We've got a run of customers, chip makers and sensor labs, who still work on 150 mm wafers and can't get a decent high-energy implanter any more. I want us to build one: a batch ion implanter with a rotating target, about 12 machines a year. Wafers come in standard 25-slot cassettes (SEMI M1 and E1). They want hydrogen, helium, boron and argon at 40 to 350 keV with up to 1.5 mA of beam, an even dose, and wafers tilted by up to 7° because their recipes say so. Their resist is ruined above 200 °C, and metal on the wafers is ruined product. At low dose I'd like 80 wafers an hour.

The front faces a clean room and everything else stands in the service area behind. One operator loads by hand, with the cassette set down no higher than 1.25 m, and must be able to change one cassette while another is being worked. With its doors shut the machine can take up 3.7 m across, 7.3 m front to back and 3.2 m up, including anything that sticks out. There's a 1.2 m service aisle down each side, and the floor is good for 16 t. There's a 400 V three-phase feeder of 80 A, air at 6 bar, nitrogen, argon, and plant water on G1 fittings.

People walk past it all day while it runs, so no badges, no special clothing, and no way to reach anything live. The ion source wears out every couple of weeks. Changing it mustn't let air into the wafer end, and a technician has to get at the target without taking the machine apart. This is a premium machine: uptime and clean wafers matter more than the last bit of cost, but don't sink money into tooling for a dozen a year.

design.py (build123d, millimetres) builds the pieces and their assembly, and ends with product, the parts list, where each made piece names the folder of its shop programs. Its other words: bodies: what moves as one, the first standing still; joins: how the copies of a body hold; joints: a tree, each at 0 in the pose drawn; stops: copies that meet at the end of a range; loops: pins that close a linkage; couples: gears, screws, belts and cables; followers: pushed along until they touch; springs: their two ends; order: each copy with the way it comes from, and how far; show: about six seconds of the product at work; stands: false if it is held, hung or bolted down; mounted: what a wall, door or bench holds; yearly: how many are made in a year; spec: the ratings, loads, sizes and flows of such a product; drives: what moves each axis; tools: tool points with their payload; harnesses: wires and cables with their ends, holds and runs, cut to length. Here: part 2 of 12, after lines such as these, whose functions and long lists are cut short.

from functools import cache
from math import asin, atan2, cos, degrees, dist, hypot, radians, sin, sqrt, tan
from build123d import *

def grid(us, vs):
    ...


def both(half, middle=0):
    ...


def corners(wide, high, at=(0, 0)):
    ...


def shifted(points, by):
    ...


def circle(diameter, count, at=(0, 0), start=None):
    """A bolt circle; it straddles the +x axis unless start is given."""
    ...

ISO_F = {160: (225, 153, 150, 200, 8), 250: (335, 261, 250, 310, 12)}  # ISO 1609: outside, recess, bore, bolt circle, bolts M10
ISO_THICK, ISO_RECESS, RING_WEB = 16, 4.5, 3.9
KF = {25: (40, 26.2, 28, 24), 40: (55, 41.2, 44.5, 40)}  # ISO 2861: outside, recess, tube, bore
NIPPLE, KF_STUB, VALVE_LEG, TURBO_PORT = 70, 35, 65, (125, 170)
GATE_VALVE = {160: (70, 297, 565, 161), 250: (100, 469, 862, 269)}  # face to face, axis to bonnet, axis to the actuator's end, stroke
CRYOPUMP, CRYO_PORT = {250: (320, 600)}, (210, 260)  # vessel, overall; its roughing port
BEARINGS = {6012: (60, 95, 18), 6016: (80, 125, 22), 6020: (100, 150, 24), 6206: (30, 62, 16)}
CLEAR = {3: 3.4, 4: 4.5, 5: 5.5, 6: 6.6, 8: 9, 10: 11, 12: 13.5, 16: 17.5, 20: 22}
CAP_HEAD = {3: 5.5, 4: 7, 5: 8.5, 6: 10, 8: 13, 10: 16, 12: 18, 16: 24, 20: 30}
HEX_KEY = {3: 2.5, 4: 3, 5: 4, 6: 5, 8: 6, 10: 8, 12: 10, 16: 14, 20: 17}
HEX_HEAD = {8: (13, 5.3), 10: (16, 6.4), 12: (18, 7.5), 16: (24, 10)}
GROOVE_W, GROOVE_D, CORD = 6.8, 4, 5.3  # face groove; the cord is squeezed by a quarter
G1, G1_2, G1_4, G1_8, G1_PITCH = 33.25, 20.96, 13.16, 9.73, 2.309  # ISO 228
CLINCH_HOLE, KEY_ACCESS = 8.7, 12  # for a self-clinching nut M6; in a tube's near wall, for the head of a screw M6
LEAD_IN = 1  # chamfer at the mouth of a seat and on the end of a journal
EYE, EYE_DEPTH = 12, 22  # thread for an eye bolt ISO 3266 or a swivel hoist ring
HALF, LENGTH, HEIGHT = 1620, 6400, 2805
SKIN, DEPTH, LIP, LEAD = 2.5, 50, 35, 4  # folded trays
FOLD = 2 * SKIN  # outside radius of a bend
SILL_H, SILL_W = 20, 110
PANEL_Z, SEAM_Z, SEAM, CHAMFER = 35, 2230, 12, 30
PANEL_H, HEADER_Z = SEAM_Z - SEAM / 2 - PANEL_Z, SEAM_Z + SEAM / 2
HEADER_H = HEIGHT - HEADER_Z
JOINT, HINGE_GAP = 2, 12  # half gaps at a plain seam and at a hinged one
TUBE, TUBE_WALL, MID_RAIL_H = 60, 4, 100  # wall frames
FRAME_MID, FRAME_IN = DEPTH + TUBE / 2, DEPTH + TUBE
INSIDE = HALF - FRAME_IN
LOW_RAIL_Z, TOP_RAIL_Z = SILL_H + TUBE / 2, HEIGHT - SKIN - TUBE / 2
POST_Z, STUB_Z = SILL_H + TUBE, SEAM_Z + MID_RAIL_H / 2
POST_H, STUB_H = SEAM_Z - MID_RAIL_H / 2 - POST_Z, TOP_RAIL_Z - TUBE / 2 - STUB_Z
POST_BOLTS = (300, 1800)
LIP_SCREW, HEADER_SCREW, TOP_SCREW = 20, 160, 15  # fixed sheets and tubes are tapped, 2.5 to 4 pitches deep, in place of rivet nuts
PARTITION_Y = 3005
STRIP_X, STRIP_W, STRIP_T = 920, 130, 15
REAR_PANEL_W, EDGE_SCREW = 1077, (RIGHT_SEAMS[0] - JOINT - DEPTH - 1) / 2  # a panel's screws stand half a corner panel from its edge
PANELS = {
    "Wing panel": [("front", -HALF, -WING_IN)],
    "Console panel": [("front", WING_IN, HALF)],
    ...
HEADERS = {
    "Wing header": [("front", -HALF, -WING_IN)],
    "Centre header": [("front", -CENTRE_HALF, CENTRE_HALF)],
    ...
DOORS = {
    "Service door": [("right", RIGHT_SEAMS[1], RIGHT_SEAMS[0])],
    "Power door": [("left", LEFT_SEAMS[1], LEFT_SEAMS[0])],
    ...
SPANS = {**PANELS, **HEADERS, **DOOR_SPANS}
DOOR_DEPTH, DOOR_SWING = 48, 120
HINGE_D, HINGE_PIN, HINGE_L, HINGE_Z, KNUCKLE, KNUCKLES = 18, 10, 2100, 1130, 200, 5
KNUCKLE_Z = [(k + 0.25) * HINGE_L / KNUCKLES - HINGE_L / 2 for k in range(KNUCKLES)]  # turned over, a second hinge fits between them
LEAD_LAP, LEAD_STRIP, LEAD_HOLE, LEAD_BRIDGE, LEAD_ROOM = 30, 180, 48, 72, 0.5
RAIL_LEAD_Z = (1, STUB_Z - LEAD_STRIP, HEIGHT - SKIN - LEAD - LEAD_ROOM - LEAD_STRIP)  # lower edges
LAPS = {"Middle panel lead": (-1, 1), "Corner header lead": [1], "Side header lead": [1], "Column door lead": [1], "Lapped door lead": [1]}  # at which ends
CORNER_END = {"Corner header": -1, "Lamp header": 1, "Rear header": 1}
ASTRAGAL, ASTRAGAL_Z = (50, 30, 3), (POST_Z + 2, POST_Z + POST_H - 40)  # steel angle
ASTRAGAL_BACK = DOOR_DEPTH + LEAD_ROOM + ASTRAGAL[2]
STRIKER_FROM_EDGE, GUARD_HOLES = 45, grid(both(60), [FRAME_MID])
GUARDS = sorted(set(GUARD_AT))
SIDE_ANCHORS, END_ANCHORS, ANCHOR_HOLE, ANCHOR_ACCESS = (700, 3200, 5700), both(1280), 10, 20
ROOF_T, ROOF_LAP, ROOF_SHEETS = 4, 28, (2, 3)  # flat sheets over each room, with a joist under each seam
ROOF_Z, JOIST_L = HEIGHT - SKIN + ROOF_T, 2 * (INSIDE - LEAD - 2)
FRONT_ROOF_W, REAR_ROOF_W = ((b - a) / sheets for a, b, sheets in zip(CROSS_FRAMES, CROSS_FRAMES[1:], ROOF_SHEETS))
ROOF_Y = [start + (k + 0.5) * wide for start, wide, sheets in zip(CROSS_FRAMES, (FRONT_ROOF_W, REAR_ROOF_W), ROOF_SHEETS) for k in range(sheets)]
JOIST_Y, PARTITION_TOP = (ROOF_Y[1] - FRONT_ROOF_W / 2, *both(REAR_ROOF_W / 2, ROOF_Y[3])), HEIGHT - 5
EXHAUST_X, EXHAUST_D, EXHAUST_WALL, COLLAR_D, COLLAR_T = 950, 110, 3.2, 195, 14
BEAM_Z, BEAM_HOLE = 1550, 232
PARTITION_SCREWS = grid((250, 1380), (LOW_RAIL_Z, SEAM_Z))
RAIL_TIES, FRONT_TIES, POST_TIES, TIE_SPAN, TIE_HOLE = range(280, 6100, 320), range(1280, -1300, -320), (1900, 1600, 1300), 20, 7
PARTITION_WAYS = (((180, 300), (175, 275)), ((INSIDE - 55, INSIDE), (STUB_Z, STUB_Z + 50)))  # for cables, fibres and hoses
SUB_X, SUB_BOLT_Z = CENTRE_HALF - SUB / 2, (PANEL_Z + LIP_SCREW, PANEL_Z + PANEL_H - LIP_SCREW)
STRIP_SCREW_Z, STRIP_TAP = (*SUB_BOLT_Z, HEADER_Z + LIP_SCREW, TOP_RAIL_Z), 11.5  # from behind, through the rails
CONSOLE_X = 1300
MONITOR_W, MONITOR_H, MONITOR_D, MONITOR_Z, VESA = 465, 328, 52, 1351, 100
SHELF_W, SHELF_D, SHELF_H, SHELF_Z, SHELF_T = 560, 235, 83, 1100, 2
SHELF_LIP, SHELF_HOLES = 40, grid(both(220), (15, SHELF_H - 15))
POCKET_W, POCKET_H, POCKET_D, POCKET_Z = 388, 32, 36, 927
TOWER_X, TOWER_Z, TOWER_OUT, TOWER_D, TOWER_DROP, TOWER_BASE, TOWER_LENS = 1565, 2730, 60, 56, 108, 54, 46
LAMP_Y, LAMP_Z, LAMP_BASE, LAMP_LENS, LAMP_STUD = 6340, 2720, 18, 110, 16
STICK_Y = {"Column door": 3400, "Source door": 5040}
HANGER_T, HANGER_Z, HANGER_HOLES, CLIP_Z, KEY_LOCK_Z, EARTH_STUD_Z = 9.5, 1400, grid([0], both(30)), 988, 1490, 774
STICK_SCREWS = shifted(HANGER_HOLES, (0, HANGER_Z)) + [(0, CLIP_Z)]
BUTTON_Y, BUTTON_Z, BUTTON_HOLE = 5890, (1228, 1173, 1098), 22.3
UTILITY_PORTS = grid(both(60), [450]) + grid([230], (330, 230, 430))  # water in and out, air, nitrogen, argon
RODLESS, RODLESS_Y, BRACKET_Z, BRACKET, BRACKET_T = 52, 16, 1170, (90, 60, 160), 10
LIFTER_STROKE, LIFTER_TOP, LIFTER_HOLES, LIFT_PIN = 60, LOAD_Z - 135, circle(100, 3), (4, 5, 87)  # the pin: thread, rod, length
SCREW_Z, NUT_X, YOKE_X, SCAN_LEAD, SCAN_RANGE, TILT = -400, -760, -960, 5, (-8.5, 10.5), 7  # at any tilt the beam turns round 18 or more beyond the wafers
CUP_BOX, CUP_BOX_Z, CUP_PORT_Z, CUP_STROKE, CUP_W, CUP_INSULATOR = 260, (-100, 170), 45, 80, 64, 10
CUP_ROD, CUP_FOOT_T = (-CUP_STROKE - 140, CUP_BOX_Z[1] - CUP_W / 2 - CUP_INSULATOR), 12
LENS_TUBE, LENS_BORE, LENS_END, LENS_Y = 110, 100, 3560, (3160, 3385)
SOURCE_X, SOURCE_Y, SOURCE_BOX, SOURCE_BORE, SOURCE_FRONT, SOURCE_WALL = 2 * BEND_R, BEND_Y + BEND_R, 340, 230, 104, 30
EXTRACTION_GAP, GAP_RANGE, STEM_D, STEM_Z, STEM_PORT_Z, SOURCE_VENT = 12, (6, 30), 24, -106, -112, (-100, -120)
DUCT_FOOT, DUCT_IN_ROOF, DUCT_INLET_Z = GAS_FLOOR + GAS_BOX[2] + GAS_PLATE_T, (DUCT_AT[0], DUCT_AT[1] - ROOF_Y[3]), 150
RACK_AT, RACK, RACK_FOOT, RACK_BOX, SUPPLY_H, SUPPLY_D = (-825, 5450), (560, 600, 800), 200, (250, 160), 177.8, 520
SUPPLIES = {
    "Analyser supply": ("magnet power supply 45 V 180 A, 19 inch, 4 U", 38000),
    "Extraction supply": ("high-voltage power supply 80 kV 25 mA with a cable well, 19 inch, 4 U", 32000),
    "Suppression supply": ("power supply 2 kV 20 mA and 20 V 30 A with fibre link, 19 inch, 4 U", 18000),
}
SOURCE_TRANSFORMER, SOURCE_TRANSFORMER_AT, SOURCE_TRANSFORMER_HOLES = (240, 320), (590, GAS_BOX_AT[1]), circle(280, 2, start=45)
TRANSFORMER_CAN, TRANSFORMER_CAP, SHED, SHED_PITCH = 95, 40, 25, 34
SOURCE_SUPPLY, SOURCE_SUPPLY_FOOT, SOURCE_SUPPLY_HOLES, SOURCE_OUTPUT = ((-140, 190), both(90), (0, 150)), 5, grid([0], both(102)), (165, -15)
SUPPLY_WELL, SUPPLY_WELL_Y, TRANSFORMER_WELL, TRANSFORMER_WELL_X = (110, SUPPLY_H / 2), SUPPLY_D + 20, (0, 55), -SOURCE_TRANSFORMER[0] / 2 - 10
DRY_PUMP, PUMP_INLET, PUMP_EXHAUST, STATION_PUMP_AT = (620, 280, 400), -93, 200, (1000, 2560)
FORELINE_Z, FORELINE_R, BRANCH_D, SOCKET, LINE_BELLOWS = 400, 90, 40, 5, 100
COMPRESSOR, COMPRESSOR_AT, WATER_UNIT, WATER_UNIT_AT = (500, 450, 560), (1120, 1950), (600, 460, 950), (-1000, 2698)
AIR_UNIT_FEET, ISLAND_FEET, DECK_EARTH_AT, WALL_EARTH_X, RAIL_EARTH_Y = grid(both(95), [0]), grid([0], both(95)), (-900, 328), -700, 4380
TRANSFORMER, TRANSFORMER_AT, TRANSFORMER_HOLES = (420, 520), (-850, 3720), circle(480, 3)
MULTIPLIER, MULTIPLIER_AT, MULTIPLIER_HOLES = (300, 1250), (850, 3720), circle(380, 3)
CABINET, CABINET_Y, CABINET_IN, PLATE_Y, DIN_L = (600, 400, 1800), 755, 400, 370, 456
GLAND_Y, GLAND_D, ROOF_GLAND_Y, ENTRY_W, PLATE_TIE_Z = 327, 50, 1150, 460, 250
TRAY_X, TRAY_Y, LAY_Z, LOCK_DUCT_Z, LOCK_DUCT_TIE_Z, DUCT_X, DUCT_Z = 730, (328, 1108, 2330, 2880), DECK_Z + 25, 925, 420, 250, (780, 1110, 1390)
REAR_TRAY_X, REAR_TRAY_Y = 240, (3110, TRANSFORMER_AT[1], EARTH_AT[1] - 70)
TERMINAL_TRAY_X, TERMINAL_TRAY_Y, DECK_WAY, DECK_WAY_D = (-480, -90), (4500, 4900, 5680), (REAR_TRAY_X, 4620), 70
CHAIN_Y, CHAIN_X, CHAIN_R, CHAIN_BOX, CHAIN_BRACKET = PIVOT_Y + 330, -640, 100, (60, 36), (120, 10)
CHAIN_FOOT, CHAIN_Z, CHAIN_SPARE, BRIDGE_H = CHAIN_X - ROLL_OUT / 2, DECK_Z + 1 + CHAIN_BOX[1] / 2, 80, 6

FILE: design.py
CHAIN_SCREWS = [(CHAIN_FOOT - CHAIN_X + 15, 5 - CHAIN_BOX[1] / 2), (15, 2 * CHAIN_R + 5 - CHAIN_BOX[1] / 2)]
CHAIN_END_L, CHAIN_SCREW_Y = 30, 18  # the screws stand beside the cables
CHAIN_ANCHOR = (CHAIN_X + CHAIN_SCREWS[0][0], CHAIN_Y + CHAIN_SCREW_Y)
CHEEK_TIES, SCAN_TIE, CRADLE_TIE = grid([CHAIN_X - 20], (-520, -260)), (-860, SCREW_Z + 42), (-840, 20)  # x from the disk's axis, z from the arm's
TRAY_SCREWS, LOCK_DUCT_SCREWS = [(-TRAY_X, 450), (TRAY_X, 450), (TRAY_X, 2700)], grid(both(543), [LOCK_DUCT_Z]) + [(0, 1010)]
DUCTS = {  # width, height, wall, pitch of the slots; its centre lines; the gaps in its walls, each (width, length, middle)
    "Cable tray": (75, 50, 1, 0,
                   [((x, TRAY_Y[0]), (x, y)) for x, y in ((-TRAY_X, TRAY_Y[1]), (0, TRAY_Y[1]), (TRAY_X, TRAY_Y[3]))]
                   + [((x, y), (TRAY_X, y)) for x, y in zip((-TRAY_X, -TRAY_X, -1350, -200), TRAY_Y)]
                   + [((-1290, CHAIN_Y), (-1290, TRAY_Y[2])), ((-1290, CHAIN_Y), (CHAIN_X + 200, CHAIN_Y))],
                   [(20, ENTRY_W + 40, (x, CABINET_Y)) for x in both(TRAY_X + 40)] + [(20, 73, (x, TRAY_Y[0])) for x in both(TRAY_X + 40)]
                   + [(20, 73, (-1390, TRAY_Y[2])), (110, 20, (REAR_TRAY_X, TRAY_Y[3] + 40))]),
    "Rear tray": (75, 50, 1, 0, [((REAR_TRAY_X, REAR_TRAY_Y[0]), (REAR_TRAY_X, REAR_TRAY_Y[2])), ((-350, REAR_TRAY_Y[1]), (420, REAR_TRAY_Y[1])),
                                 ((-260, REAR_TRAY_Y[2]), (REAR_TRAY_X, REAR_TRAY_Y[2]))],
                  [(73, 20, (REAR_TRAY_X, REAR_TRAY_Y[0] - 40)), (73, 20, (-260, REAR_TRAY_Y[2] + 40))] + [(20, 73, (x, REAR_TRAY_Y[1])) for x in (-390, 460)]),
    "Terminal tray": (75, 50, 1, 0,
                      [((x, a), (x, b)) for x, a, b in zip(TERMINAL_TRAY_X, TERMINAL_TRAY_Y, (TERMINAL_TRAY_Y[1], 5780))]
                      + [((a, y), (b, y)) for a, b, y in zip(TERMINAL_TRAY_X, (1060, 700), TERMINAL_TRAY_Y[1:])], []),
    "Lock duct": (80, 40, 2, 25, [((0, 350), (0, 1525)), ((-650, LOCK_DUCT_Z), (830, LOCK_DUCT_Z))], [(76, 220, (0, 400)), (76, 20, (0, 1565))]),
    "Wiring duct": (40, 60, 2, 20, [((x, DUCT_Z[0]), (x, DUCT_Z[-1])) for x in both(DUCT_X)] + [((-DUCT_X, z), (DUCT_X, z)) for z in DUCT_Z], []),
}

# ---- Features, used inside BuildPart. Across the axis "x" a point is (y, z), across "y" (x, z), across "z" (x, y) ----
CUT = Mode.SUBTRACT
RIGHT, LEFT, BACK, FRONT, UP, DOWN = (1, 0, 0), (-1, 0, 0), (0, 1, 0), (0, -1, 0), (0, 0, 1), (0, 0, -1)
ALONG = {"x": RIGHT, "y": BACK, "z": UP}
CENTRE = [(0, 0)]


def across(axis, level):
    return {"x": Plane.YZ.offset(level), "y": Plane.XZ.offset(-level), "z": Plane.XY.offset(level)}[axis]


def rounded(wide, high, radius, at=(0, 0)):
    return [(at[0] + a * wide / 2, at[1] + b * high / 2, radius) for a, b in ((-1, -1), (1, -1), (1, 1), (-1, 1))]


def outline(points):
    """A sketch through corners (u, v) or (u, v, radius)."""
    with BuildSketch() as sketch:
        Polygon(*[p[:2] for p in points], align=None)
        for radius in sorted({p[2] for p in points if len(p) > 2 and p[2]}):
            fillet([v for v in sketch.vertices() if any(p[2:] == (radius,) and hypot(v.X - p[0], v.Y - p[1]) < 1e-4 for p in points)], radius)
    return sketch.sketch


def folded(path, thick, radius=None):
    """The section of a bent sheet: path is one face, and the metal lies to its left."""
    radius = radius or thick
    ways = [(Vector(*b) - Vector(*a)).normalized() for a, b in zip(path, path[1:])]
    near, far = [], []
    for point, a, b in zip(path, ways[:1] + ways, ways + ways[-1:]):
        turn, shift = round(a.cross(b).Z, 6), (a + b) * (thick / (1 + a.dot(b)))
        near.append((*point, (radius + thick * (turn > 0)) * bool(turn)))
        far.append((point[0] - shift.Y, point[1] + shift.X, (radius + thick * (turn < 0)) * bool(turn)))
    return near + far[::-1]


def prism(points, start, end, axis="z", mode=Mode.ADD):
    extrude(across(axis, start) * outline(points), end - start, dir=ALONG[axis], mode=mode)


def block(xs, ys, zs, mode=Mode.ADD):
    with Locations((sum(xs) / 2, sum(ys) / 2, sum(zs) / 2)):
        Box(abs(xs[1] - xs[0]), abs(ys[1] - ys[0]), abs(zs[1] - zs[0]), mode=mode)


def boss(diameter, start, end, at=CENTRE, axis="z", mode=Mode.ADD, bore=0):
    with BuildSketch() as sketch:
        with Locations(*at):
            Circle(diameter / 2)
            if bore:
                Circle(bore / 2, mode=CUT)
    extrude(across(axis, start) * sketch.sketch, end - start, dir=ALONG[axis], mode=mode)


def holes(diameter, start, end, at=CENTRE, axis="z"):
    boss(diameter, start, end, at, axis, CUT)


def turned(points, mode=Mode.ADD):
    """Revolves a section of (radius, z) about z."""
    revolve(Plane.XZ * outline(points), Axis.Z, mode=mode)


def band(wide, high, radius, width, start, end, at=(0, 0), axis="z", mode=Mode.ADD):
    """A band along a rounded rectangle: a seal, its groove, or a tube's wall."""
    with BuildSketch() as sketch:
        with Locations(at):
            RectangleRounded(wide + width, high + width, radius + width / 2)
            RectangleRounded(wide - width, high - width, radius - width / 2, mode=CUT)
    extrude(across(axis, start) * sketch.sketch, end - start, dir=ALONG[axis], mode=mode)


def box_tube(wide, high, wall, start, end, axis="z"):
    band(wide - wall, high - wall, 1.5 * wall, wall, start, end, axis=axis)


def ring_groove(diameter, face, into, at=(0, 0), axis="z"):
    boss(diameter + GROOVE_W, face, face + into * GROOVE_D, [at], axis, CUT, diameter - GROOVE_W)


def flare(diameter, face, into, at=(0, 0), axis="z"):
    """The lead-in of a bore."""
    with Locations(Plane(across(axis, face).from_local_coords(at), z_dir=Vector(ALONG[axis]) * into)):
        Cone(diameter / 2 + LEAD_IN, diameter / 2, LEAD_IN, align=(Align.CENTER, Align.CENTER, Align.MIN), mode=CUT)


def eye_holes(face, into, at=CENTRE, axis="z"):
    holes(EYE, face, face + into * EYE_DEPTH, at, axis)


def water_way(at, half):
    """A way drilled along x, with a spot-faced port G1/8 in each end."""
    holes(8, -half, half, [at], "x")
    for side in (-1, 1):
        holes(G1_8, side * (half - 12), side * half, [at], "x")
        holes(15, side * half, side * (half + 30), [at], "x")


def bent(points, diameter, radius, wall=0):
    """Rod or tube bent along points: its straights are extruded and its bends revolved."""
    with BuildLine() as path:
        FilletPolyline(*points, radius=radius)
    for edge in path.wire().order_edges():
        start, way = (Vector(*[round(v, 9) for v in vector]) for vector in (edge @ 0, edge % 0))
        with BuildSketch(Plane(start, z_dir=way)) as section:
            Circle(diameter / 2)
            if wall:
                Circle(diameter / 2 - wall, mode=CUT)
        if edge.geom_type == GeomType.LINE:
            extrude(section.sketch, edge.length)
        else:
            revolve(section.sketch, Axis(edge.arc_center, (start - edge.arc_center).cross(way)), degrees(edge.length / radius))


# ---- The sockets and ports of the bought units
SENSOR_CABLE, MOTOR_CABLE, POWER_CABLE, AIR_HOSE = "4x0.25 cable", "8x0.5 screened cable", "4x2.5 cable", "PU hose 4x2.5"
EXTRACTION_CABLE, SHV_CABLE, SHV = "high-voltage coax, 100 kV DC", "high-voltage coax, 5 kV DC", "SHV (BNC size)"
CHAIN_CABLE, WATER_HOSE, PHASES = "8x0.5 screened robot cable", "PU hose 8x6", ["L1", "L2", "L3"]
# Nets by pin; a name in lower case belongs to its unit alone
SWITCHES, SIGNAL, COIL, REMOTE = ["+24V", "open", "GND", "shut"], ["+24V", None, "GND", "signal"], [None, None, "GND", "coil"], ["+24V", "run", "GND", "ready"]
SET_POINT, CAN_NODE = ["+24V", "set", "GND", "actual"], ["+24V", "CAN_H", "GND", "CAN_L"]
ENCODER, PUMP_FEED = ["supply", "return", "data+", "data-"], [*[phase + " PUMPS" for phase in PHASES], "PE"]
SOURCE_FEED = [*[phase + " SOURCE" for phase in PHASES], "EXTRACTION"]  # the fourth core bonds the supply's case to the cap
SERVO_400, RESOLVER_NETS = ["u", "v", "w", "PE", "brake+", "brake-", "data+", "data-"], ["REF+", "REF-", "SIN+", "SIN-", "COS+", "COS-"]
STEPPER, SERVO = ["a+", "a-", "b+", "b-", *ENCODER], ["u", "v", "w", "brake", *ENCODER]
PLUGS = {"M8": (8, 30), "M12": (12, 40), "M17": (17, 52), "M23": (23, 64), "M40": (40, 90), "RJ45": (0, 22), "USB-C": (0, 20), "BNC": (10, 28), "SHV": (10, 28),
         "LC": (0, 34), "Micro-Fit": (0, 8), "DF11": (0, 4), "pluggable": (0, 10), "ferrule": (0, 5), "ring": (0, 11)}  # the socket's barrel, and how far the plug stands out
BARREL_L = 10
SOCKETS = {  # plug, place, way out, cable, amps, nets
    "Guard lock": {"signal": ("M12 8", (80, FRAME_MID, -15), RIGHT, "6x0.25 cable", 0.2, [])},
    "Monitor": {"signal": ("USB-C", (0, 0, 0), BACK, "USB cable", 2, [])},
    "Lock gauge": {"signal": ("M8 4", (0, 20, 60), BACK, SENSOR_CABLE, 0.05, SIGNAL)},
    "Vent valve": {"signal": ("M8 4", (0, 13, 60), BACK, SENSOR_CABLE, 0.2, COIL), "gas": ("fitting", (0, 30, 14), BACK, "PU hose 6x4", 0, ["NITROGEN"])},
    "Door cylinder": {"signal": ("M8 4", (0, RODLESS_Y + RODLESS, -55), BACK, SENSOR_CABLE, 0.02, SWITCHES),
                      "air": ("fitting", (0, RODLESS_Y + RODLESS, -85), BACK, AIR_HOSE, 0, ["up", "down"])},
    "Door clamp": {"air": ("fitting", (0, RODLESS_Y / 2, -40), DOWN, AIR_HOSE, 0, ["clamp", "release"])},
    "Slit valve": {"signal": ("M8 4", (25, 14, -270), DOWN, SENSOR_CABLE, 0.02, SWITCHES), "air": ("fitting", (0, 26, -270), DOWN, AIR_HOSE, 0, ["opening", "closing"])},
    "Angle valve": {"signal": ("M8 4", (31, 0, 160), RIGHT, SENSOR_CABLE, 0.1, COIL), "air": ("fitting", (32, 0, 186), RIGHT, AIR_HOSE, 0, ["AIR"])},
    "Lift motor": {"motor": ("M17 8", (0, 27, -70), BACK, MOTOR_CABLE, 3, STEPPER)},
    "Orienter motor": {"motor": ("M17 8", (0, 0, -152), DOWN, MOTOR_CABLE, 2, SERVO)},
    "Robot column": {axis: ("M17 8", (x, 0, -400), DOWN, MOTOR_CABLE, amps, [f"{axis} {net}" for net in SERVO])
                     for axis, x, amps in (("lift", -45, 3), ("shoulder", -15, 3), ("elbow", 15, 1.5), ("wrist", 45, 1.5))},
    "Signal feedthrough": {"signal": ("M12 4", (0, 0, 10), UP, SENSOR_CABLE, 0.1, SIGNAL)},
    "Vacuum gauge": {"signal": ("M12 4", (0, 0, 106), UP, SENSOR_CABLE, 0.1, SIGNAL)},
    "Turbopump": {"power": ("M12 power", (30, -104, 247), UP, "3x2.5 cable", 1.9, [PUMP_FEED[0], "N", "PE"]),
                  "signal": ("M12 4", (-30, -104, 247), UP, SENSOR_CABLE, 0.02, REMOTE)},
    **{name: {"power": ("M23 6", (60 - long / 2, -wide / 2, 150), FRONT, POWER_CABLE, amps, PUMP_FEED),
              "signal": ("M12 4", (110 - long / 2, -wide / 2, 200), FRONT, SENSOR_CABLE, 0.02, REMOTE)}
       for name, (long, wide, _), amps in (("Dry pump", DRY_PUMP, 3.4), ("Helium compressor", COMPRESSOR, 8.5), ("Water unit", WATER_UNIT, 2))},
    "Air unit": {"signal": ("M8 4", (50, 26, 195), BACK, SENSOR_CABLE, 0.02, SIGNAL), "in": ("fitting", (-77, -7, 195), LEFT, "PU hose 10x7", 0, ["PLANT AIR"]),
                 "out": ("fitting", (77, -7, 195), RIGHT, "PU hose 10x7", 0, ["AIR"])},
    **{name: {"signal": ("M8 4", (0, -23.5, -stroke - 95), FRONT, SENSOR_CABLE, 0.02, SWITCHES),
              "air": ("fitting", (0, -23.5, -stroke - 125), FRONT, AIR_HOSE, 0, ["out", "in"])}
       for name, stroke in (("Lifter cylinder", LIFTER_STROKE), ("Cup cylinder", CUP_STROKE))},
    **{name: {"signal": ("M8 4", (9 - face / 2, bonnet + 80, face / 2), LEFT, SENSOR_CABLE, 0.02, SWITCHES),
              "air": ("fitting", (8 - face / 2, bonnet + 45, face / 2), LEFT, AIR_HOSE, 0, ["opening", "closing"])}
       for name, (face, bonnet, _, _) in (("Cryo valve", GATE_VALVE[250]), ("Beam valve", GATE_VALVE[160]))},
    "Cup rod": {"water": ("fitting", (15, 0, CUP_ROD[0] - 10), RIGHT, WATER_HOSE, 0, ["feed", "return"])},
    "Earthing actuator": {"signal": ("M8 4", (-40, 90, 80), LEFT, SENSOR_CABLE, 0.02, SWITCHES), "air": ("fitting", (-40, 90, 50), LEFT, AIR_HOSE, 0, ["lower"])},
    "Scan motor": {"motor": ("M17 8", (15, 42, -118), RIGHT, CHAIN_CABLE, 1.8, SERVO_400)},
    "Pivot motor": {"motor": ("M17 8", (0, -85, 110), FRONT, CHAIN_CABLE, 2.2, SERVO_400)},
    "Spin motor stator": {"motor": ("lead", (-57.5, 0, 70), LEFT, "10x0.5 screened robot cable", 2.2, SERVO_400[:4] + RESOLVER_NETS)},
    "Isolation transformer": {"power": ("M40 5", (TRANSFORMER[0] / 2 - 24, 0, 44), RIGHT, "4x6 cable", 24, [*[phase + " HV" for phase in PHASES], "PE"])},
    "Multiplier": {"power": ("M40 5", (4 - MULTIPLIER[0] / 2, 0, 70), LEFT, "4x6 cable", 4, [*[phase + " HV" for phase in PHASES], "PE"]),
                   "signal": ("M12 4", (1 - MULTIPLIER[0] / 2, 0, 140), LEFT, "4x0.25 screened cable", 0.05, SET_POINT),
                   "trap": (SHV, (1 - MULTIPLIER[0] / 2, 0, 110), LEFT, SHV_CABLE, 0.02, [])},
    "Valve island": {"signal": ("M12 4", (-50, 72, 38), LEFT, "4x0.25 screened cable", 0.2, CAN_NODE),
                     "power": ("M12 4", (-50, 48, 38), LEFT, SENSOR_CABLE, 0.4, ["K2", None, "GND", None])},
    "Limit switch": {"signal": ("M8 4", (0, 0, 14), UP, "4x0.25 robot cable", 0.02, SIGNAL)},
    "Current feedthrough": {"signal": (SHV, (0, 0, 10), UP, SHV_CABLE, 0.02, [])},
    "Cryopump": {"head": ("M23 8", (0, 0, CRYOPUMP[250][1]), UP, "8x0.75 cable", 1, [*[phase + " HEAD" for phase in PHASES], "PE", *REMOTE])},
    "Plasma gun": {"power": ("M12 power", (0, 14, 110), UP, "2x2.5 cable", 5, ["+30V GUNS", "0V GUNS"]), "gas": ("fitting", (0, -16, 110), UP, AIR_HOSE, 0, ["ARGON"])},
    "Rack supply": {"power": ("M23 6", (-170, SUPPLY_D, 60), BACK, POWER_CABLE, 10, [*[phase + " TERMINAL" for phase in PHASES], "PE"]),
                    "signal": ("M12 4", (-90, SUPPLY_D, 60), BACK, "4x0.25 screened cable", 0.05, CAN_NODE)},
    "Source transformer": {"power": ("M23 6", (0, SOURCE_TRANSFORMER[0] / 2 - 1, TRANSFORMER_WELL[1]), BACK, POWER_CABLE, 4, [*[phase + " TERMINAL" for phase in PHASES], "PE"]),
                           "out": ("M23 6", (1 - SOURCE_TRANSFORMER[0] / 2, 0, SOURCE_TRANSFORMER[1] - TRANSFORMER_CAP / 2), LEFT, POWER_CABLE, 4, SOURCE_FEED)},
    "Source supply": {"power": ("M23 6", (SOURCE_SUPPLY[0][0], 0, 95), LEFT, POWER_CABLE, 4, SOURCE_FEED)},
    "Flow controller": {"signal": ("M8 4", (0, -100, 40), UP, SENSOR_CABLE, 0.5, ["+24V GAS", "CAN_H GAS", "0V GAS", "CAN_L GAS"])},
    "Manipulator": {"signal": ("M12 4", (-45, SOURCE_BOX / 2 + 150, STEM_PORT_Z), LEFT, "4x0.25 screened cable", 1, CAN_NODE)},
    "Gas bottle": {"signal": ("M8 4", (0, 21, 422), BACK, SENSOR_CABLE, 0.2, [None, None, "0V GAS", "coil"])},
}
SOCKETS["Helium compressor"]["head"] = ("M23 8", (200, -150, COMPRESSOR[2]), *SOCKETS["Cryopump"]["head"][2:])
SOCKETS["Isolation transformer"]["out"] = ("M40 5", (0, TRANSFORMER[0] / 2 - 24, TRANSFORMER[1] - 44), BACK, "5x6 cable", 24,
                                           [*[phase + " TERMINAL" for phase in PHASES], "N", "PE"])
for name, (long, wide, _) in (("Dry pump", DRY_PUMP), ("Helium compressor", COMPRESSOR)):
    SOCKETS[name]["water"] = ("fitting", (70 - long / 2, wide / 2, 110), BACK, WATER_HOSE, 0, ["feed", "return"])
SOCKETS.update(dict.fromkeys(SUPPLIES, SOCKETS["Rack supply"]))


def sockets(name):
    for plug, at, out, *_ in SOCKETS[name].values():
        if barrel := PLUGS.get(plug.split()[0], [0])[0]:
            with Locations(Plane(at, z_dir=out)):
                Cylinder(barrel / 2, BARREL_L, align=(Align.CENTER, Align.CENTER, Align.MIN))


# ---- Standard parts ----
@cache
def make_screw(code):
    standard, size = code.split(" M")
    d, length = (int(v) for v in size.split("x"))
    with BuildPart() as p:
        boss(d, -length, 0)
        if standard == "ISO4017":
            prism(circle(HEX_HEAD[d][0] / cos(radians(30)), 6), 0, HEX_HEAD[d][1])
        elif standard == "ISO7380":
            turned([(0, 0), (0.875 * d, 0), (0.875 * d, 0.55 * d, 0.45 * d), (0, 0.55 * d)])
            prism(circle(0.75 * d, 6), 0.2 * d, d, mode=CUT)
        elif standard == "ISO10642":
            turned([(0, 0), (0, -0.62 * d), (d / 2, -0.62 * d), (1.12 * d, 0)])
            prism(circle(0.75 * d, 6), -0.4 * d, 0, mode=CUT)
        else:
            boss(CAP_HEAD[d], 0, d)
            prism(circle(HEX_KEY[d] / cos(radians(30)), 6), 0.45 * d, d, mode=CUT)
    return p.part


@cache
def make_clinch_nut():
    with BuildPart() as p:
        boss(11, 0, 4, bore=6)
        boss(CLINCH_HOLE, -0.9, 0, bore=6)
    return p.part


@cache
def make_ring(outside, bore, length):
    with BuildPart() as p:
        boss(outside, 0, length, bore=bore)
    return p.part


@cache
def make_round_seal(diameter):
    with BuildPart() as p:
        with Locations((0, 0, CORD / 2 - GROOVE_D)):
            Torus(diameter / 2, CORD / 2)
    return p.part


@cache
def make_frame_seal(wide, high, radius):
    with BuildPart() as p:
        band(wide, high, radius, CORD, -GROOVE_D, CORD - GROOVE_D)
        fillet(p.edges().group_by(Axis.Z)[0] + p.edges().group_by(Axis.Z)[-1], 2.5)
    return p.part


@cache
def make_bearing_inner(size):
    bore, outside, wide = BEARINGS[size]
    return make_ring(bore + 0.32 * (outside - bore), bore, wide)


@cache
def make_bearing_outer(size):
    bore, outside, wide = BEARINGS[size]
    return make_ring(outside, bore + 0.32 * (outside - bore) + 0.1, wide)


def iso_port(size, face, into, deep, at=(0, 0), axis="z", tapped=20):
    """An ISO-F face in a wall: recess, bore and tapped holes."""
    _, recess, bore, pcd, count = ISO_F[size]
    holes(recess, face, face + into * ISO_RECESS, [at], axis)
    holes(bore, face, face + into * deep, [at], axis)
    holes(10, face, face + into * tapped, circle(pcd, count, at), axis)


def iso_flange(size, length, bore=None):
    """An ISO-F flange with its face on z = 0 and its tube up to length."""
    outside, recess, clear, pcd, count = ISO_F[size]
    boss(outside, 0, ISO_THICK)
    boss(clear + 16, 0, length)
    holes(recess, 0, ISO_RECESS)
    holes(bore or clear, 0, length)
    holes(CLEAR[10], 0, ISO_THICK, circle(pcd, count))


def gauge_port(face, into, wall, at, axis="z"):
    """The socket that locates a stub KF25 for welding."""
    holes(KF[25][2], face, face + into * SOCKET, [at], axis)
    holes(KF[25][3], face, face + into * wall, [at], axis)


def kf_flange(size, length):
    """A KF flange with its face on z = 0 and its tube up to length."""
    outside, recess, tube, bore = (d / 2 for d in KF[size])
    turned([(bore, 2.5), (recess, 2.5), (recess, 0), (outside, 0), (outside, 3), (tube, 3 + (outside - tube) * tan(radians(15))), (tube, length), (bore, length)])


@cache
def make_kf_stub(size, length=KF_STUB):
    with BuildPart() as p:
        kf_flange(size, length)
    return p.part


@cache
def make_centring_ring(recess):
    r = recess / 2 - 0.1
    with BuildPart() as p:
        turned([(r - 1.2, -2), (r, -2), (r, 0), (r + 6.5, 0, 1.5), (r + 6.5, RING_WEB, 1.5), (r, RING_WEB), (r, RING_WEB + 2), (r - 1.2, RING_WEB + 2)])
    return p.part


@cache
def make_kf_clamp(size):
    rim, throat = KF[size][0] / 2, KF[size][2] / 2 + 1.5
    flank = lambda r: RING_WEB / 2 + 3 + (rim - r) * tan(radians(15))
    with BuildPart() as p:
        boss(2 * rim + 14, -8, 8, bore=2 * throat)
        block((rim + 4, rim + 22), both(9), both(6))
        boss(8, 9, 34, [(rim + 15, 0)], "y")
        turned([(throat, -flank(throat)), (rim + 2, -flank(rim + 2)), (rim + 2, flank(rim + 2)), (throat, flank(throat))], CUT)
    return p.part


@cache
def make_vacuum_gauge():
    with BuildPart() as p:
        kf_flange(25, 30)
        turned([(0, 30), (31.5, 30), (31.5, 100, 4), (0, 100)])
        block(both(15.5), both(6), (100, 106))
        sockets("Vacuum gauge")
    return p.part


@cache
def make_angle_valve():
    with BuildPart() as p:
        kf_flange(40, 41)
        boss(64, 39.5, 205)
        block(both(32), both(32), (95, 103))
        boss(10, 205, 211)
        add(Location((VALVE_LEG, 0, VALVE_LEG), (0, -90, 0)) * make_kf_stub(40, 45))
        holes(59, 42.5, 92)
        holes(40, 39, 43)
        holes(40, 0, 40, [(0, VALVE_LEG)], "x")
        sockets("Angle valve")
    return p.part


@cache
def make_gate_valve(size):
    outside, _, bore, _, _ = ISO_F[size]
    face, bonnet, top, _ = GATE_VALVE[size]
    with BuildPart() as p:
        boss(outside, 0, face)
        block(both(outside / 2 - 1), (-bore / 2 - 20, bonnet), (12, face - 12))
        block(both(outside / 2), (bonnet, bonnet + 16), (5, face - 5))
        boss(face - 16, bonnet + 16, top, [(0, face / 2)], "y")
        block(both(bore / 2 + 10), (-bore / 2 - 7, bonnet - 10), (20, face - 20), CUT)
        iso_port(size, 0, 1, face / 2, tapped=12)
        iso_port(size, face, -1, face / 2, tapped=12)
        sockets("Cryo valve" if size == 250 else "Beam valve")
    return p.part


@cache
def make_valve_gate(size):
    with BuildPart() as p:
        boss(ISO_F[size][2] + 13.8, 20.05, GATE_VALVE[size][0] - 20.05)
    return p.part


@cache
def make_cryopump(size):
    vessel, overall = CRYOPUMP[size]
    bore = ISO_F[size][2]
    with BuildPart() as p:
        iso_flange(size, vessel)
        turned([(0, vessel - 5), (bore / 2, vessel - 5), (bore / 2, vessel), (30, vessel), (30, vessel + 70), (60, vessel + 70), (60, overall, 6), (0, overall)])
        turned([(0, 25), (0.3 * bore, 25), (0.46 * bore, 40), (15, 40), (15, vessel - 5), (0, vessel - 5)])  # cold array
        boss(26, -105, -40, grid(both(25), [vessel + 110]), "y")  # helium couplings
        block((bore / 2 + 2, CRYO_PORT[0] - 25), both(30), both(30, CRYO_PORT[1]))  # roughing valve
        boss(44, 30, 95, [(CRYO_PORT[0] - 52, CRYO_PORT[1])], "y")
        add(Location((CRYO_PORT[0], 0, CRYO_PORT[1]), (0, -90, 0)) * make_kf_stub(40, 25))
        sockets("Cryopump")
    return p.part


@cache
def make_turbopump():
    with BuildPart() as p:
        iso_flange(160, 125)
        boss(170, 125, 250)
        turned([(0, 14), (72, 14), (72, 18), (30, 18), (30, 125), (0, 125)])  # rotor
        block(both(64), (-124, -74), (132, 247))
        add(Location((TURBO_PORT[0], 0, TURBO_PORT[1]), (0, -90, 0)) * make_kf_stub(40, 48))
        block((80, TURBO_PORT[0] - 20), both(26), both(26, TURBO_PORT[1]))  # backing valve, shut while a chamber is roughed
        boss(24, TURBO_PORT[1] + 26, TURBO_PORT[1] + 70, [(TURBO_PORT[0] - 33, 0)])
        sockets("Turbopump")
    return p.part


@cache
def make_nipple_160():
    with BuildPart() as p:
        iso_flange(160, NIPPLE)
    return p.part


@cache
def make_nipple_250():
    with BuildPart() as p:
        iso_flange(250, NIPPLE)
    return p.part


@cache
def make_kf25_stub():
    return make_kf_stub(25, KF_STUB + SOCKET)


@cache
def make_kf40_stub():
    return make_kf_stub(40)


# ---- Enclosure. A wall piece has x along its wall, y inward from the outer face, z up ----
def width_of(name):
    return SPANS[name][0][2] - SPANS[name][0][1]


def middle_of(name):
    return (SPANS[name][0][2] + SPANS[name][0][1]) / 2


def screw_spread(wide, edge, middle=0):
    """Two screws along an edge, or one in the middle of a narrow tray's."""
    return both(wide / 2 - edge, middle) if wide / 2 - edge > 45 else [middle]


def screw_line(table, wall, edge):
    """Where along a wall the screws of its panels or headers stand."""
    return [s for spans in table.values() for on, a, b in spans if on == wall for s in screw_spread(b - a, edge, (a + b) / 2)]


def tray(name, depth=DEPTH):
    """A panel folded back on four sides, with lips at top and bottom."""
    half = width_of(name) / 2
    prism(folded([(depth, PANEL_H - LIP), (depth, PANEL_H), (0, PANEL_H), (0, 0), (depth, 0), (depth, LIP)], SKIN), FOLD - half, half - FOLD, "x")
    prism(folded([(-half, depth), (-half, 0), (half, 0), (half, depth)], SKIN), FOLD, PANEL_H - FOLD)
    if name in PANELS:
        holes(6, depth - SKIN, depth, grid(screw_spread(2 * half, EDGE_SCREW), (LIP_SCREW, PANEL_H - LIP_SCREW)), "y")


def plain_tray(name):
    with BuildPart() as p:
        tray(name, DOOR_DEPTH if name in DOORS else DEPTH)
    return p.part


@cache
def make_wing_panel():
    return plain_tray("Wing panel")


@cache
def make_rear_panel():
    return plain_tray("Rear panel")


@cache
def make_corner_panel():
    return plain_tray("Corner panel")


@cache
def make_filler_panel():
    return plain_tray("Filler panel")


@cache
def make_power_door():
    return plain_tray("Power door")


@cache
def make_side_panel():
    return plain_tray("Side panel")


@cache
def make_service_door():
    return plain_tray("Service door")


@cache
def make_station_door():
    return plain_tray("Station door")


@cache
def make_narrow_door():
    return plain_tray("Narrow door")


@cache
def make_terminal_door():
    return plain_tray("Terminal door")


@cache
def make_utility_panel():
    with BuildPart() as p:
        tray("Utility panel")
        holes(34, 0, SKIN, UTILITY_PORTS, "y")
    return p.part


@cache
def make_console_panel():
    x = CONSOLE_X - middle_of("Console panel")
    with BuildPart() as p:
        tray("Console panel")
        prism(rounded(POCKET_W, POCKET_H, 3, (x, POCKET_Z - PANEL_Z)), 0, SKIN, "y", CUT)
        holes(CLEAR[4], 0, SKIN, corners(VESA, VESA, (x, MONITOR_Z - PANEL_Z)), "y")
        holes(CLEAR[5], 0, SKIN, [(x + u, SHELF_Z - PANEL_Z + v) for u, v in SHELF_HOLES], "y")
        holes(40, 0, SKIN, [(x, MONITOR_Z - PANEL_Z)], "y")  # the monitor's cables
    return p.part


def openings(name):
    """The holes of 22 mm devices, which pass a tray and its lead."""
    if name == "Button panel":
        return [(BUTTON_Y - middle_of(name), z - PANEL_Z) for z in BUTTON_Z]
    return [(STICK_Y[name] - middle_of(name), KEY_LOCK_Z - PANEL_Z)] if name in STICK_Y else []


@cache
def make_button_panel():
    with BuildPart() as p:
        tray("Button panel")
        holes(BUTTON_HOLE, 0, SKIN, openings("Button panel"), "y")
    return p.part


def stick_door(name):
    with BuildPart() as p:
        tray(name, DOOR_DEPTH)
        holes(BUTTON_HOLE, 0, SKIN, openings(name), "y")
        holes(5, 0, SKIN, [(STICK_Y[name] - middle_of(name), z - PANEL_Z) for z in (*[HANGER_Z + v for _, v in HANGER_HOLES], CLIP_Z, EARTH_STUD_Z)], "y")
    return p.part


@cache
def make_column_door():
    return stick_door("Column door")


@cache
def make_source_door():
    return stick_door("Source door")


def lead_size(name):
    """Half width, bottom and top of a tray's lining."""
    return width_of(name) / 2 - FOLD - 1, LIP + 1, HEADER_H - CHAMFER - FOLD if name in HEADERS else PANEL_H - LIP - 1


@cache
def make_lead(name, lining=None):
    """A pan whose rim reaches back to the frame, and at a plain seam is folded out behind the next pan's. A bridge stands behind the holes for buttons, key locks and earth studs."""
    half, low, top = lead_size(name)
    rim, face = (DOOR_DEPTH if name in DOORS else DEPTH) - 0.5, SKIN + LEAD
    with BuildPart() as p:
        block(both(half), (SKIN, rim), (low, top))
        block(both(half - LEAD), (face, rim), (low + LEAD, top - LEAD), CUT)
        for side in LAPS.get(lining or name + " lead", ()):
            back = ASTRAGAL_BACK if name in DOORS else DEPTH + LEAD_ROOM
            levels = (STUB_Z + 2 - HEADER_Z, STUB_Z + STUB_H - 2 - HEADER_Z) if name in HEADERS else [z - PANEL_Z for z in ASTRAGAL_Z]
            block((side * (half - LEAD), side * half), (rim, back), levels)
            block((side * (half - LEAD), side * (width_of(name) / 2 + JOINT + LEAD_LAP)), (back, back + LEAD), levels)
        if end := CORNER_END.get(name):
            prism([(end * half, face), (end * (half - LEAD), face), (end * (half - rim), rim), (end * half, rim)], low, top, mode=CUT)
        for side in (-1, 1) * (name in DOORS):  # room for the striker
            block((side * (half - 75), side * half), (DOOR_DEPTH - SKIN - 8, rim), (top - 45, top), CUT)
        if openings(name):
            (x, upper), (_, lower) = openings(name)[0], openings(name)[-1]
            holes(LEAD_HOLE, 0, face, openings(name), "y")
            prism(folded([(face, lower - 45), (LEAD_BRIDGE, lower - 45), (LEAD_BRIDGE, upper + 45), (face, upper + 45)], LEAD), *both(70 if name in DOORS else 100, x), "x")
        if name in STICK_Y:
            x, z = STICK_Y[name] - middle_of(name), EARTH_STUD_Z - PANEL_Z
            holes(LEAD_HOLE, 0, face, [(x, z)], "y")
            prism(folded([(x + 45, face), (x + 45, LEAD_BRIDGE / 2), (x - 45, LEAD_BRIDGE / 2), (x - 45, face)], LEAD), *both(40, z))
            holes(CLEAR[6], 0, face, shifted(STICK_SCREWS, (x, -PANEL_Z)), "y")
        if name == "Lamp header":
            holes(34, 0, face, [(LAMP_Y - middle_of(name), LAMP_Z - HEADER_Z)], "y")
    return p.part


@cache
def make_lead_strip(long, high):
    with BuildPart() as p:
        block(both(long / 2), (0, LEAD), (0, high))
    return p.part


@cache
def make_jamb_lead():
    """It stands behind the partition's posts and laps the partition's lead; x runs inward from the wall."""
    with BuildPart() as p:
        block((FRAME_IN, FRAME_IN + LEAD_STRIP), both(LEAD / 2), (RAIL_LEAD_Z[0], STUB_Z))
        block((DEPTH, FRAME_IN), both(LEAD / 2), (POST_Z + LEAD_ROOM, POST_Z + POST_H - LEAD_ROOM))
    return p.part

@cache
def make_astragal():
    """Its short leg is welded inside a leaf's edge; the long one laps the other leaf, and carries the lap of the lead."""
    long, short, wall = ASTRAGAL
    with BuildPart() as p:
        prism([(0, 0), (long, 0), (long, wall), (wall, wall), (wall, short), (0, short)], 0, ASTRAGAL_Z[1] - ASTRAGAL_Z[0])
    return p.part


def header(name, mitred=(), closed=()):
    """A header with a chamfered top edge. mitred, closed: the ends (-1, 1) that meet a corner, or are folded back."""
    half, reach = width_of(name) / 2, FRAME_MID - 1
    prism(folded([(reach, HEADER_H), (CHAMFER, HEADER_H), (0, HEADER_H - CHAMFER), (0, 0), (DEPTH, 0), (DEPTH, LIP)], SKIN), -half, half, "x")
    slope = Plane((0, 0, HEADER_H - CHAMFER), x_dir=RIGHT, z_dir=(0, -1, 1))
    foot = FOLD * tan(radians(22.5))
    top = CHAMFER * sqrt(2) - foot
    for end in mitred:
        mitre = [(half + 1, foot), (half - FOLD - 2, foot), (half - CHAMFER - 3, top), (half - CHAMFER - 3, 2 * reach), (half + 1, 2 * reach)]
        extrude(slope * outline([(end * u, v) for u, v in mitre]), reach, both=True, mode=CUT)
        prism([(end * (half - u), v) for u, v in ((0, CHAMFER + SKIN), (CHAMFER + 3, CHAMFER + SKIN), (reach + 1, reach), (0, reach))], HEADER_H - SKIN, HEADER_H,
             mode=CUT)
        prism([(end * (half - u), v) for u, v in ((0, 0), (FOLD + 1, 0), (FOLD + 1, FOLD), (DEPTH + 1, DEPTH - FOLD), (DEPTH + 1, DEPTH), (0, DEPTH))], 0, FOLD, mode=CUT)
        block((end * half, end * (half - FOLD - 2)), (0, 2 * FOLD), (HEADER_H - CHAMFER - foot, HEADER_H), CUT)
        block((end * half, end * (half - DEPTH - 1)), (DEPTH - FOLD, DEPTH), (0, LIP), CUT)
    for end in closed:
        block((end * half, end * (half - FOLD)), (0, reach), (0, HEADER_H), CUT)
        prism([(end * u, v, r) for u, v, r in folded([(half - 2 * FOLD, 0), (half, 0), (half, DEPTH)], SKIN)], FOLD, HEADER_H - CHAMFER - FOLD)
    holes(CLEAR[6], HEADER_H - SKIN, HEADER_H, grid(screw_spread(2 * half, HEADER_SCREW), [DEPTH + TOP_SCREW]))


def plain_header(name, mitred=(), closed=()):
    with BuildPart() as p:
        header(name, mitred, closed)
    return p.part


@cache
def make_wing_header():
    return plain_header("Wing header", [-1], [1])


@cache
def make_centre_header():
    return plain_header("Centre header", closed=[-1, 1])


@cache
def make_rear_header():
    return plain_header("Rear header", [1])


@cache
def make_corner_header():
    return plain_header("Corner header", [-1])


@cache
def make_short_header():
    return plain_header("Short header")


@cache
def make_side_header():
    return plain_header("Side header")


@cache
def make_long_header():
    return plain_header("Long header", [1])


@cache
def make_tower_header():
    with BuildPart() as p:
        header("Tower header", [1], [-1])
        holes(CLEAR[LAMP_STUD], 0, SKIN, [(TOWER_X - middle_of("Tower header"), TOWER_Z - HEADER_Z)], "y")
    return p.part


@cache
def make_lamp_header():
    with BuildPart() as p:
        header("Lamp header", [1])
        holes(CLEAR[LAMP_STUD], 0, SKIN, [(LAMP_Y - middle_of("Lamp header"), LAMP_Z - HEADER_Z)], "y")
    return p.part


def outer_wall_holes(points, screw=6):
    """For screws whose heads pass a frame tube's inner wall and bear on its outer one."""
    holes(CLEAR[screw], -TUBE / 2, 0, points, "y")
    holes(KEY_ACCESS, 0, TUBE / 2, points, "y")


def wall_rail(wall, level):
    """A frame's low, mid or top rail, about its own axis, with the holes of what it carries.
    The front, partition and rear frames share the cross rails, and both sides the low and the top rail."""
    side = wall != "cross"
    half = LENGTH / 2 - DEPTH if side else INSIDE
    own = lambda line, on=wall: [(s - side * LENGTH / 2) * (-1 if on in ("left", "rear") else 1) for s in line]
    serves = {"cross": ["front", "rear"], "side": ["right", "left"]}.get(wall, [wall])
    screwed = lambda table, edge: sorted({s for on in serves for s in own(screw_line(table, on, edge), on)})
    panels = screwed(PANELS, EDGE_SCREW)
    with BuildPart() as p:
        box_tube(TUBE, MID_RAIL_H if level == "mid" else TUBE, TUBE_WALL, -half, half, "x")
        if not side:
            middle = {"low": LOW_RAIL_Z, "mid": SEAM_Z, "top": TOP_RAIL_Z}[level]
            outer_wall_holes(grid(both(STRIP_X), [z - middle for z in STRIP_SCREW_Z if abs(z - middle) < TUBE]), 5)
        if not side and level != "top":
            holes(6, -TUBE / 2, 0, sorted({(s * x, 0) for x, _ in PARTITION_SCREWS for s in (-1, 1)}), "y")
        if level == "low":
            outer_wall_holes(grid(panels, [SUB_BOLT_Z[0] - LOW_RAIL_Z]))
            anchors = grid(own(SIDE_ANCHORS if side else END_ANCHORS), [0])
            holes(ANCHOR_HOLE, -TUBE / 2, 0, anchors)
            holes(ANCHOR_ACCESS, 0, TUBE / 2, anchors)  # the head passes, and bears on the lower wall
            if not side:
                holes(5, 0, TUBE / 2, [(WALL_EARTH_X, 0)])
        elif level == "mid":
            outer_wall_holes(grid(panels, [SUB_BOLT_Z[1] - SEAM_Z]))
            holes(TIE_HOLE, 0, TUBE / 2, grid(own([y for y in RAIL_TIES if y < PARTITION_Y] if side else FRONT_TIES), both(TIE_SPAN / 2)), "y")
            if wall == "right":
                holes(5, 0, MID_RAIL_H / 2, grid(own([RAIL_EARTH_Y]), [0]))
            if side:
                holes(5, -MID_RAIL_H / 2, 0, grid(own([y + u for on, y in GUARDS if on == wall for u, _ in GUARD_HOLES]), [0]))
        else:
            holes(6, 0, TUBE / 2, grid(screwed(HEADERS, HEADER_SCREW), [-TOP_SCREW]) + grid([s for on in serves * side for s in own(ROOF_Y, on)], [TOP_SCREW]))
    return p.part


@cache
def make_cross_low_rail():
    return wall_rail("cross", "low")


@cache
def make_cross_mid_rail():
    return wall_rail("cross", "mid")


@cache
def make_cross_top_rail():
    return wall_rail("cross", "top")


@cache
def make_side_low_rail():
    return wall_rail("side", "low")


@cache
def make_right_mid_rail():
    return wall_rail("right", "mid")


@cache
def make_side_top_rail():
    return wall_rail("side", "top")


@cache
def make_left_mid_rail():
    return wall_rail("left", "mid")


@cache
def make_wall_post():
    with BuildPart() as p:
        box_tube(TUBE, TUBE, TUBE_WALL, 0, POST_H)
    return p.part


@cache
def make_corner_post():
    with BuildPart() as p:
        box_tube(TUBE, TUBE, TUBE_WALL, 0, POST_H)
        holes(8, 0, TUBE / 2, grid([0], POST_BOLTS), "y")
    return p.part


@cache
def make_end_post():
    with BuildPart() as p:
        box_tube(TUBE, TUBE, TUBE_WALL, 0, POST_H)
        holes(CLEAR[8] + 1, 0, TUBE / 2, grid([0], POST_BOLTS), "x")
        holes(ANCHOR_ACCESS, -TUBE / 2, 0, grid([0], POST_BOLTS), "x")  # the head passes, and bears on the far wall
        holes(TIE_HOLE, 0, TUBE / 2, grid(both(TIE_SPAN / 2), POST_TIES), "y")
    return p.part


@cache
def make_header_post():
    with BuildPart() as p:
        box_tube(TUBE, TUBE, TUBE_WALL, 0, STUB_H)
    return p.part


def sill(half, anchors):
    with BuildPart() as p:
        prism([(-half, 0), (half, 0), (half - SILL_W, SILL_W), (SILL_W - half, SILL_W)], 0, SILL_H)
        holes(8, 0, SILL_H, grid(anchors, [FRAME_MID]))
        holes(CLEAR[10], 0, SILL_H, grid(anchors, [DEPTH / 2]))  # floor anchors
    return p.part


@cache
def make_side_sill():
    return sill(LENGTH / 2 - 1, [y - LENGTH / 2 for y in SIDE_ANCHORS])


@cache
def make_end_sill():
    return sill(HALF, END_ANCHORS)


def roof(wide, opening=0, at=None):
    with BuildPart() as p:
        block(both(INSIDE + ROOF_LAP), both(wide / 2 - 0.5), (-ROOF_T, 0))
        holes(CLEAR[6], -ROOF_T, 0, grid(both(INSIDE + TOP_SCREW), [0]))
        if opening:
            holes(opening, -ROOF_T, 0, [at])
    return p.part


@cache
def make_front_roof():
    return roof(FRONT_ROOF_W, GLAND_D + 0.2, (CABINET_IN + GLAND_Y - HALF, ROOF_GLAND_Y - ROOF_Y[0]))


@cache
def make_vent_roof():
    return roof(FRONT_ROOF_W, EXHAUST_D + 2, (EXHAUST_X, 0))


@cache
def make_rear_roof():
    return roof(REAR_ROOF_W)


@cache
def make_exhaust_roof():
    return roof(REAR_ROOF_W, EXHAUST_D + 2, DUCT_IN_ROOF)


@cache
def make_roof_joist():
    with BuildPart() as p:
        box_tube(TUBE, TUBE, TUBE_WALL, *both(JOIST_L / 2), "x")
    return p.part


@cache
def make_roof_lead(exhaust=False):
    """It lines the sheet and is folded down beside the joists; that of the middle sheet laps under both of them."""
    half, rim = (REAR_ROOF_W - TUBE) / 2 - LEAD - 1, -ROOF_T - TUBE - LEAD_ROOM
    with BuildPart() as p:
        block(both(INSIDE - 1), both(half), (-ROOF_T - LEAD, -ROOF_T))
        for side in (-1, 1):
            block(both(INSIDE - LEAD - 1), (side * (half - LEAD), side * half), (rim if exhaust else rim + LEAD_ROOM, -ROOF_T))
            if exhaust:
                block(both(INSIDE - LEAD - 1), (side * (half - LEAD), side * (REAR_ROOF_W - half + LEAD_LAP)), (rim - LEAD, rim))
        if exhaust:
            holes(EXHAUST_D + 2, -ROOF_T - LEAD, 0, [DUCT_IN_ROOF])
    return p.part


@cache
def make_exhaust_collar():
    with BuildPart() as p:
        boss(COLLAR_D, 0, COLLAR_T)
        boss(EXHAUST_D + 15, COLLAR_T, 60)
        holes(EXHAUST_D + 0.4, 0, 60)
    return p.part


@cache
def make_partition():
    with BuildPart() as p:
        block((0.5, INSIDE - 2), both(SKIN / 2), (SILL_H, PARTITION_TOP))
        holes(LENS_TUBE + 6, *both(SKIN), [(0, BEAM_Z)], "y")
        holes(CLEAR[6], *both(SKIN), PARTITION_SCREWS, "y")
        for xs, zs in PARTITION_WAYS:
            block(xs, both(SKIN), zs, CUT)
    return p.part


@cache
def make_partition_lead():
    with BuildPart() as p:
        prism([(LEAD_LAP / 2 + 1, -LEAD / 2), (INSIDE - 2, -LEAD / 2), (INSIDE - 2, LEAD / 2), (1 - LEAD_LAP / 2, LEAD / 2)], SILL_H, PARTITION_TOP)  # scarfed
        holes(LENS_TUBE + 6, *both(LEAD), [(0, BEAM_Z)], "y")
        holes(16, *both(LEAD), PARTITION_SCREWS, "y")
        for xs, zs in PARTITION_WAYS:
            block(xs, both(LEAD), zs, CUT)
    return p.part


@cache
def make_hinge_pin_half():
    with BuildPart() as p:
        block((0.25, 4), (HINGE_D / 2 + 0.5, DEPTH - HINGE_D / 2), both(HINGE_L / 2))
        for z in KNUCKLE_Z:
            boss(HINGE_PIN - 0.1, *both(KNUCKLE / 2, z))
            for end in both(3 * KNUCKLE / 8, z):
                boss(HINGE_D, *both(KNUCKLE / 8, end))
                block((0.25, 4), (0, HINGE_D), both(KNUCKLE / 8, end))
    return p.part


@cache
def make_hinge_socket_half():
    with BuildPart() as p:
        block((HINGE_D / 2 + 0.5, HINGE_GAP), (-4, 30), both(HINGE_L / 2))
        for z in KNUCKLE_Z:
            boss(HINGE_D, *both(KNUCKLE / 4 - 0.05, z))
            block((0, HINGE_GAP), both(4), both(KNUCKLE / 4 - 0.05, z))
        holes(HINGE_PIN, *both(HINGE_L / 2))
    return p.part


@cache
def make_guard_lock():
    with BuildPart() as p:
        prism(rounded(160, FRAME_IN - DOOR_DEPTH + SKIN, 4, (0, (FRAME_IN + DOOR_DEPTH - SKIN) / 2)), -30, 0)
        block(both(8), (0, DOOR_DEPTH + 1), (-30, 0), CUT)
        holes(CLEAR[5], -30, 0, GUARD_HOLES)
        sockets("Guard lock")
    return p.part


@cache
def make_door_striker():
    with BuildPart() as p:
        prism(rounded(70, 65, 4), -6, 0, "y")
    return p.part


@cache
def make_blue_strip():
    with BuildPart() as p:
        block(both(STRIP_W / 2 - 0.5), (-STRIP_T, 0), (0, PANEL_H + SEAM / 2 - JOINT))
        holes(5, -STRIP_TAP, 0, [(0, z - PANEL_Z) for z in STRIP_SCREW_Z[:2]], "y")
    return p.part


@cache
def make_header_strip():
    with BuildPart() as p:
        block(both(STRIP_W / 2 - 0.5), (-STRIP_T, 0), (JOINT - SEAM / 2, HEADER_H))
        holes(5, -STRIP_TAP, 0, [(0, z - HEADER_Z) for z in STRIP_SCREW_Z[2:]], "y")
    return p.part
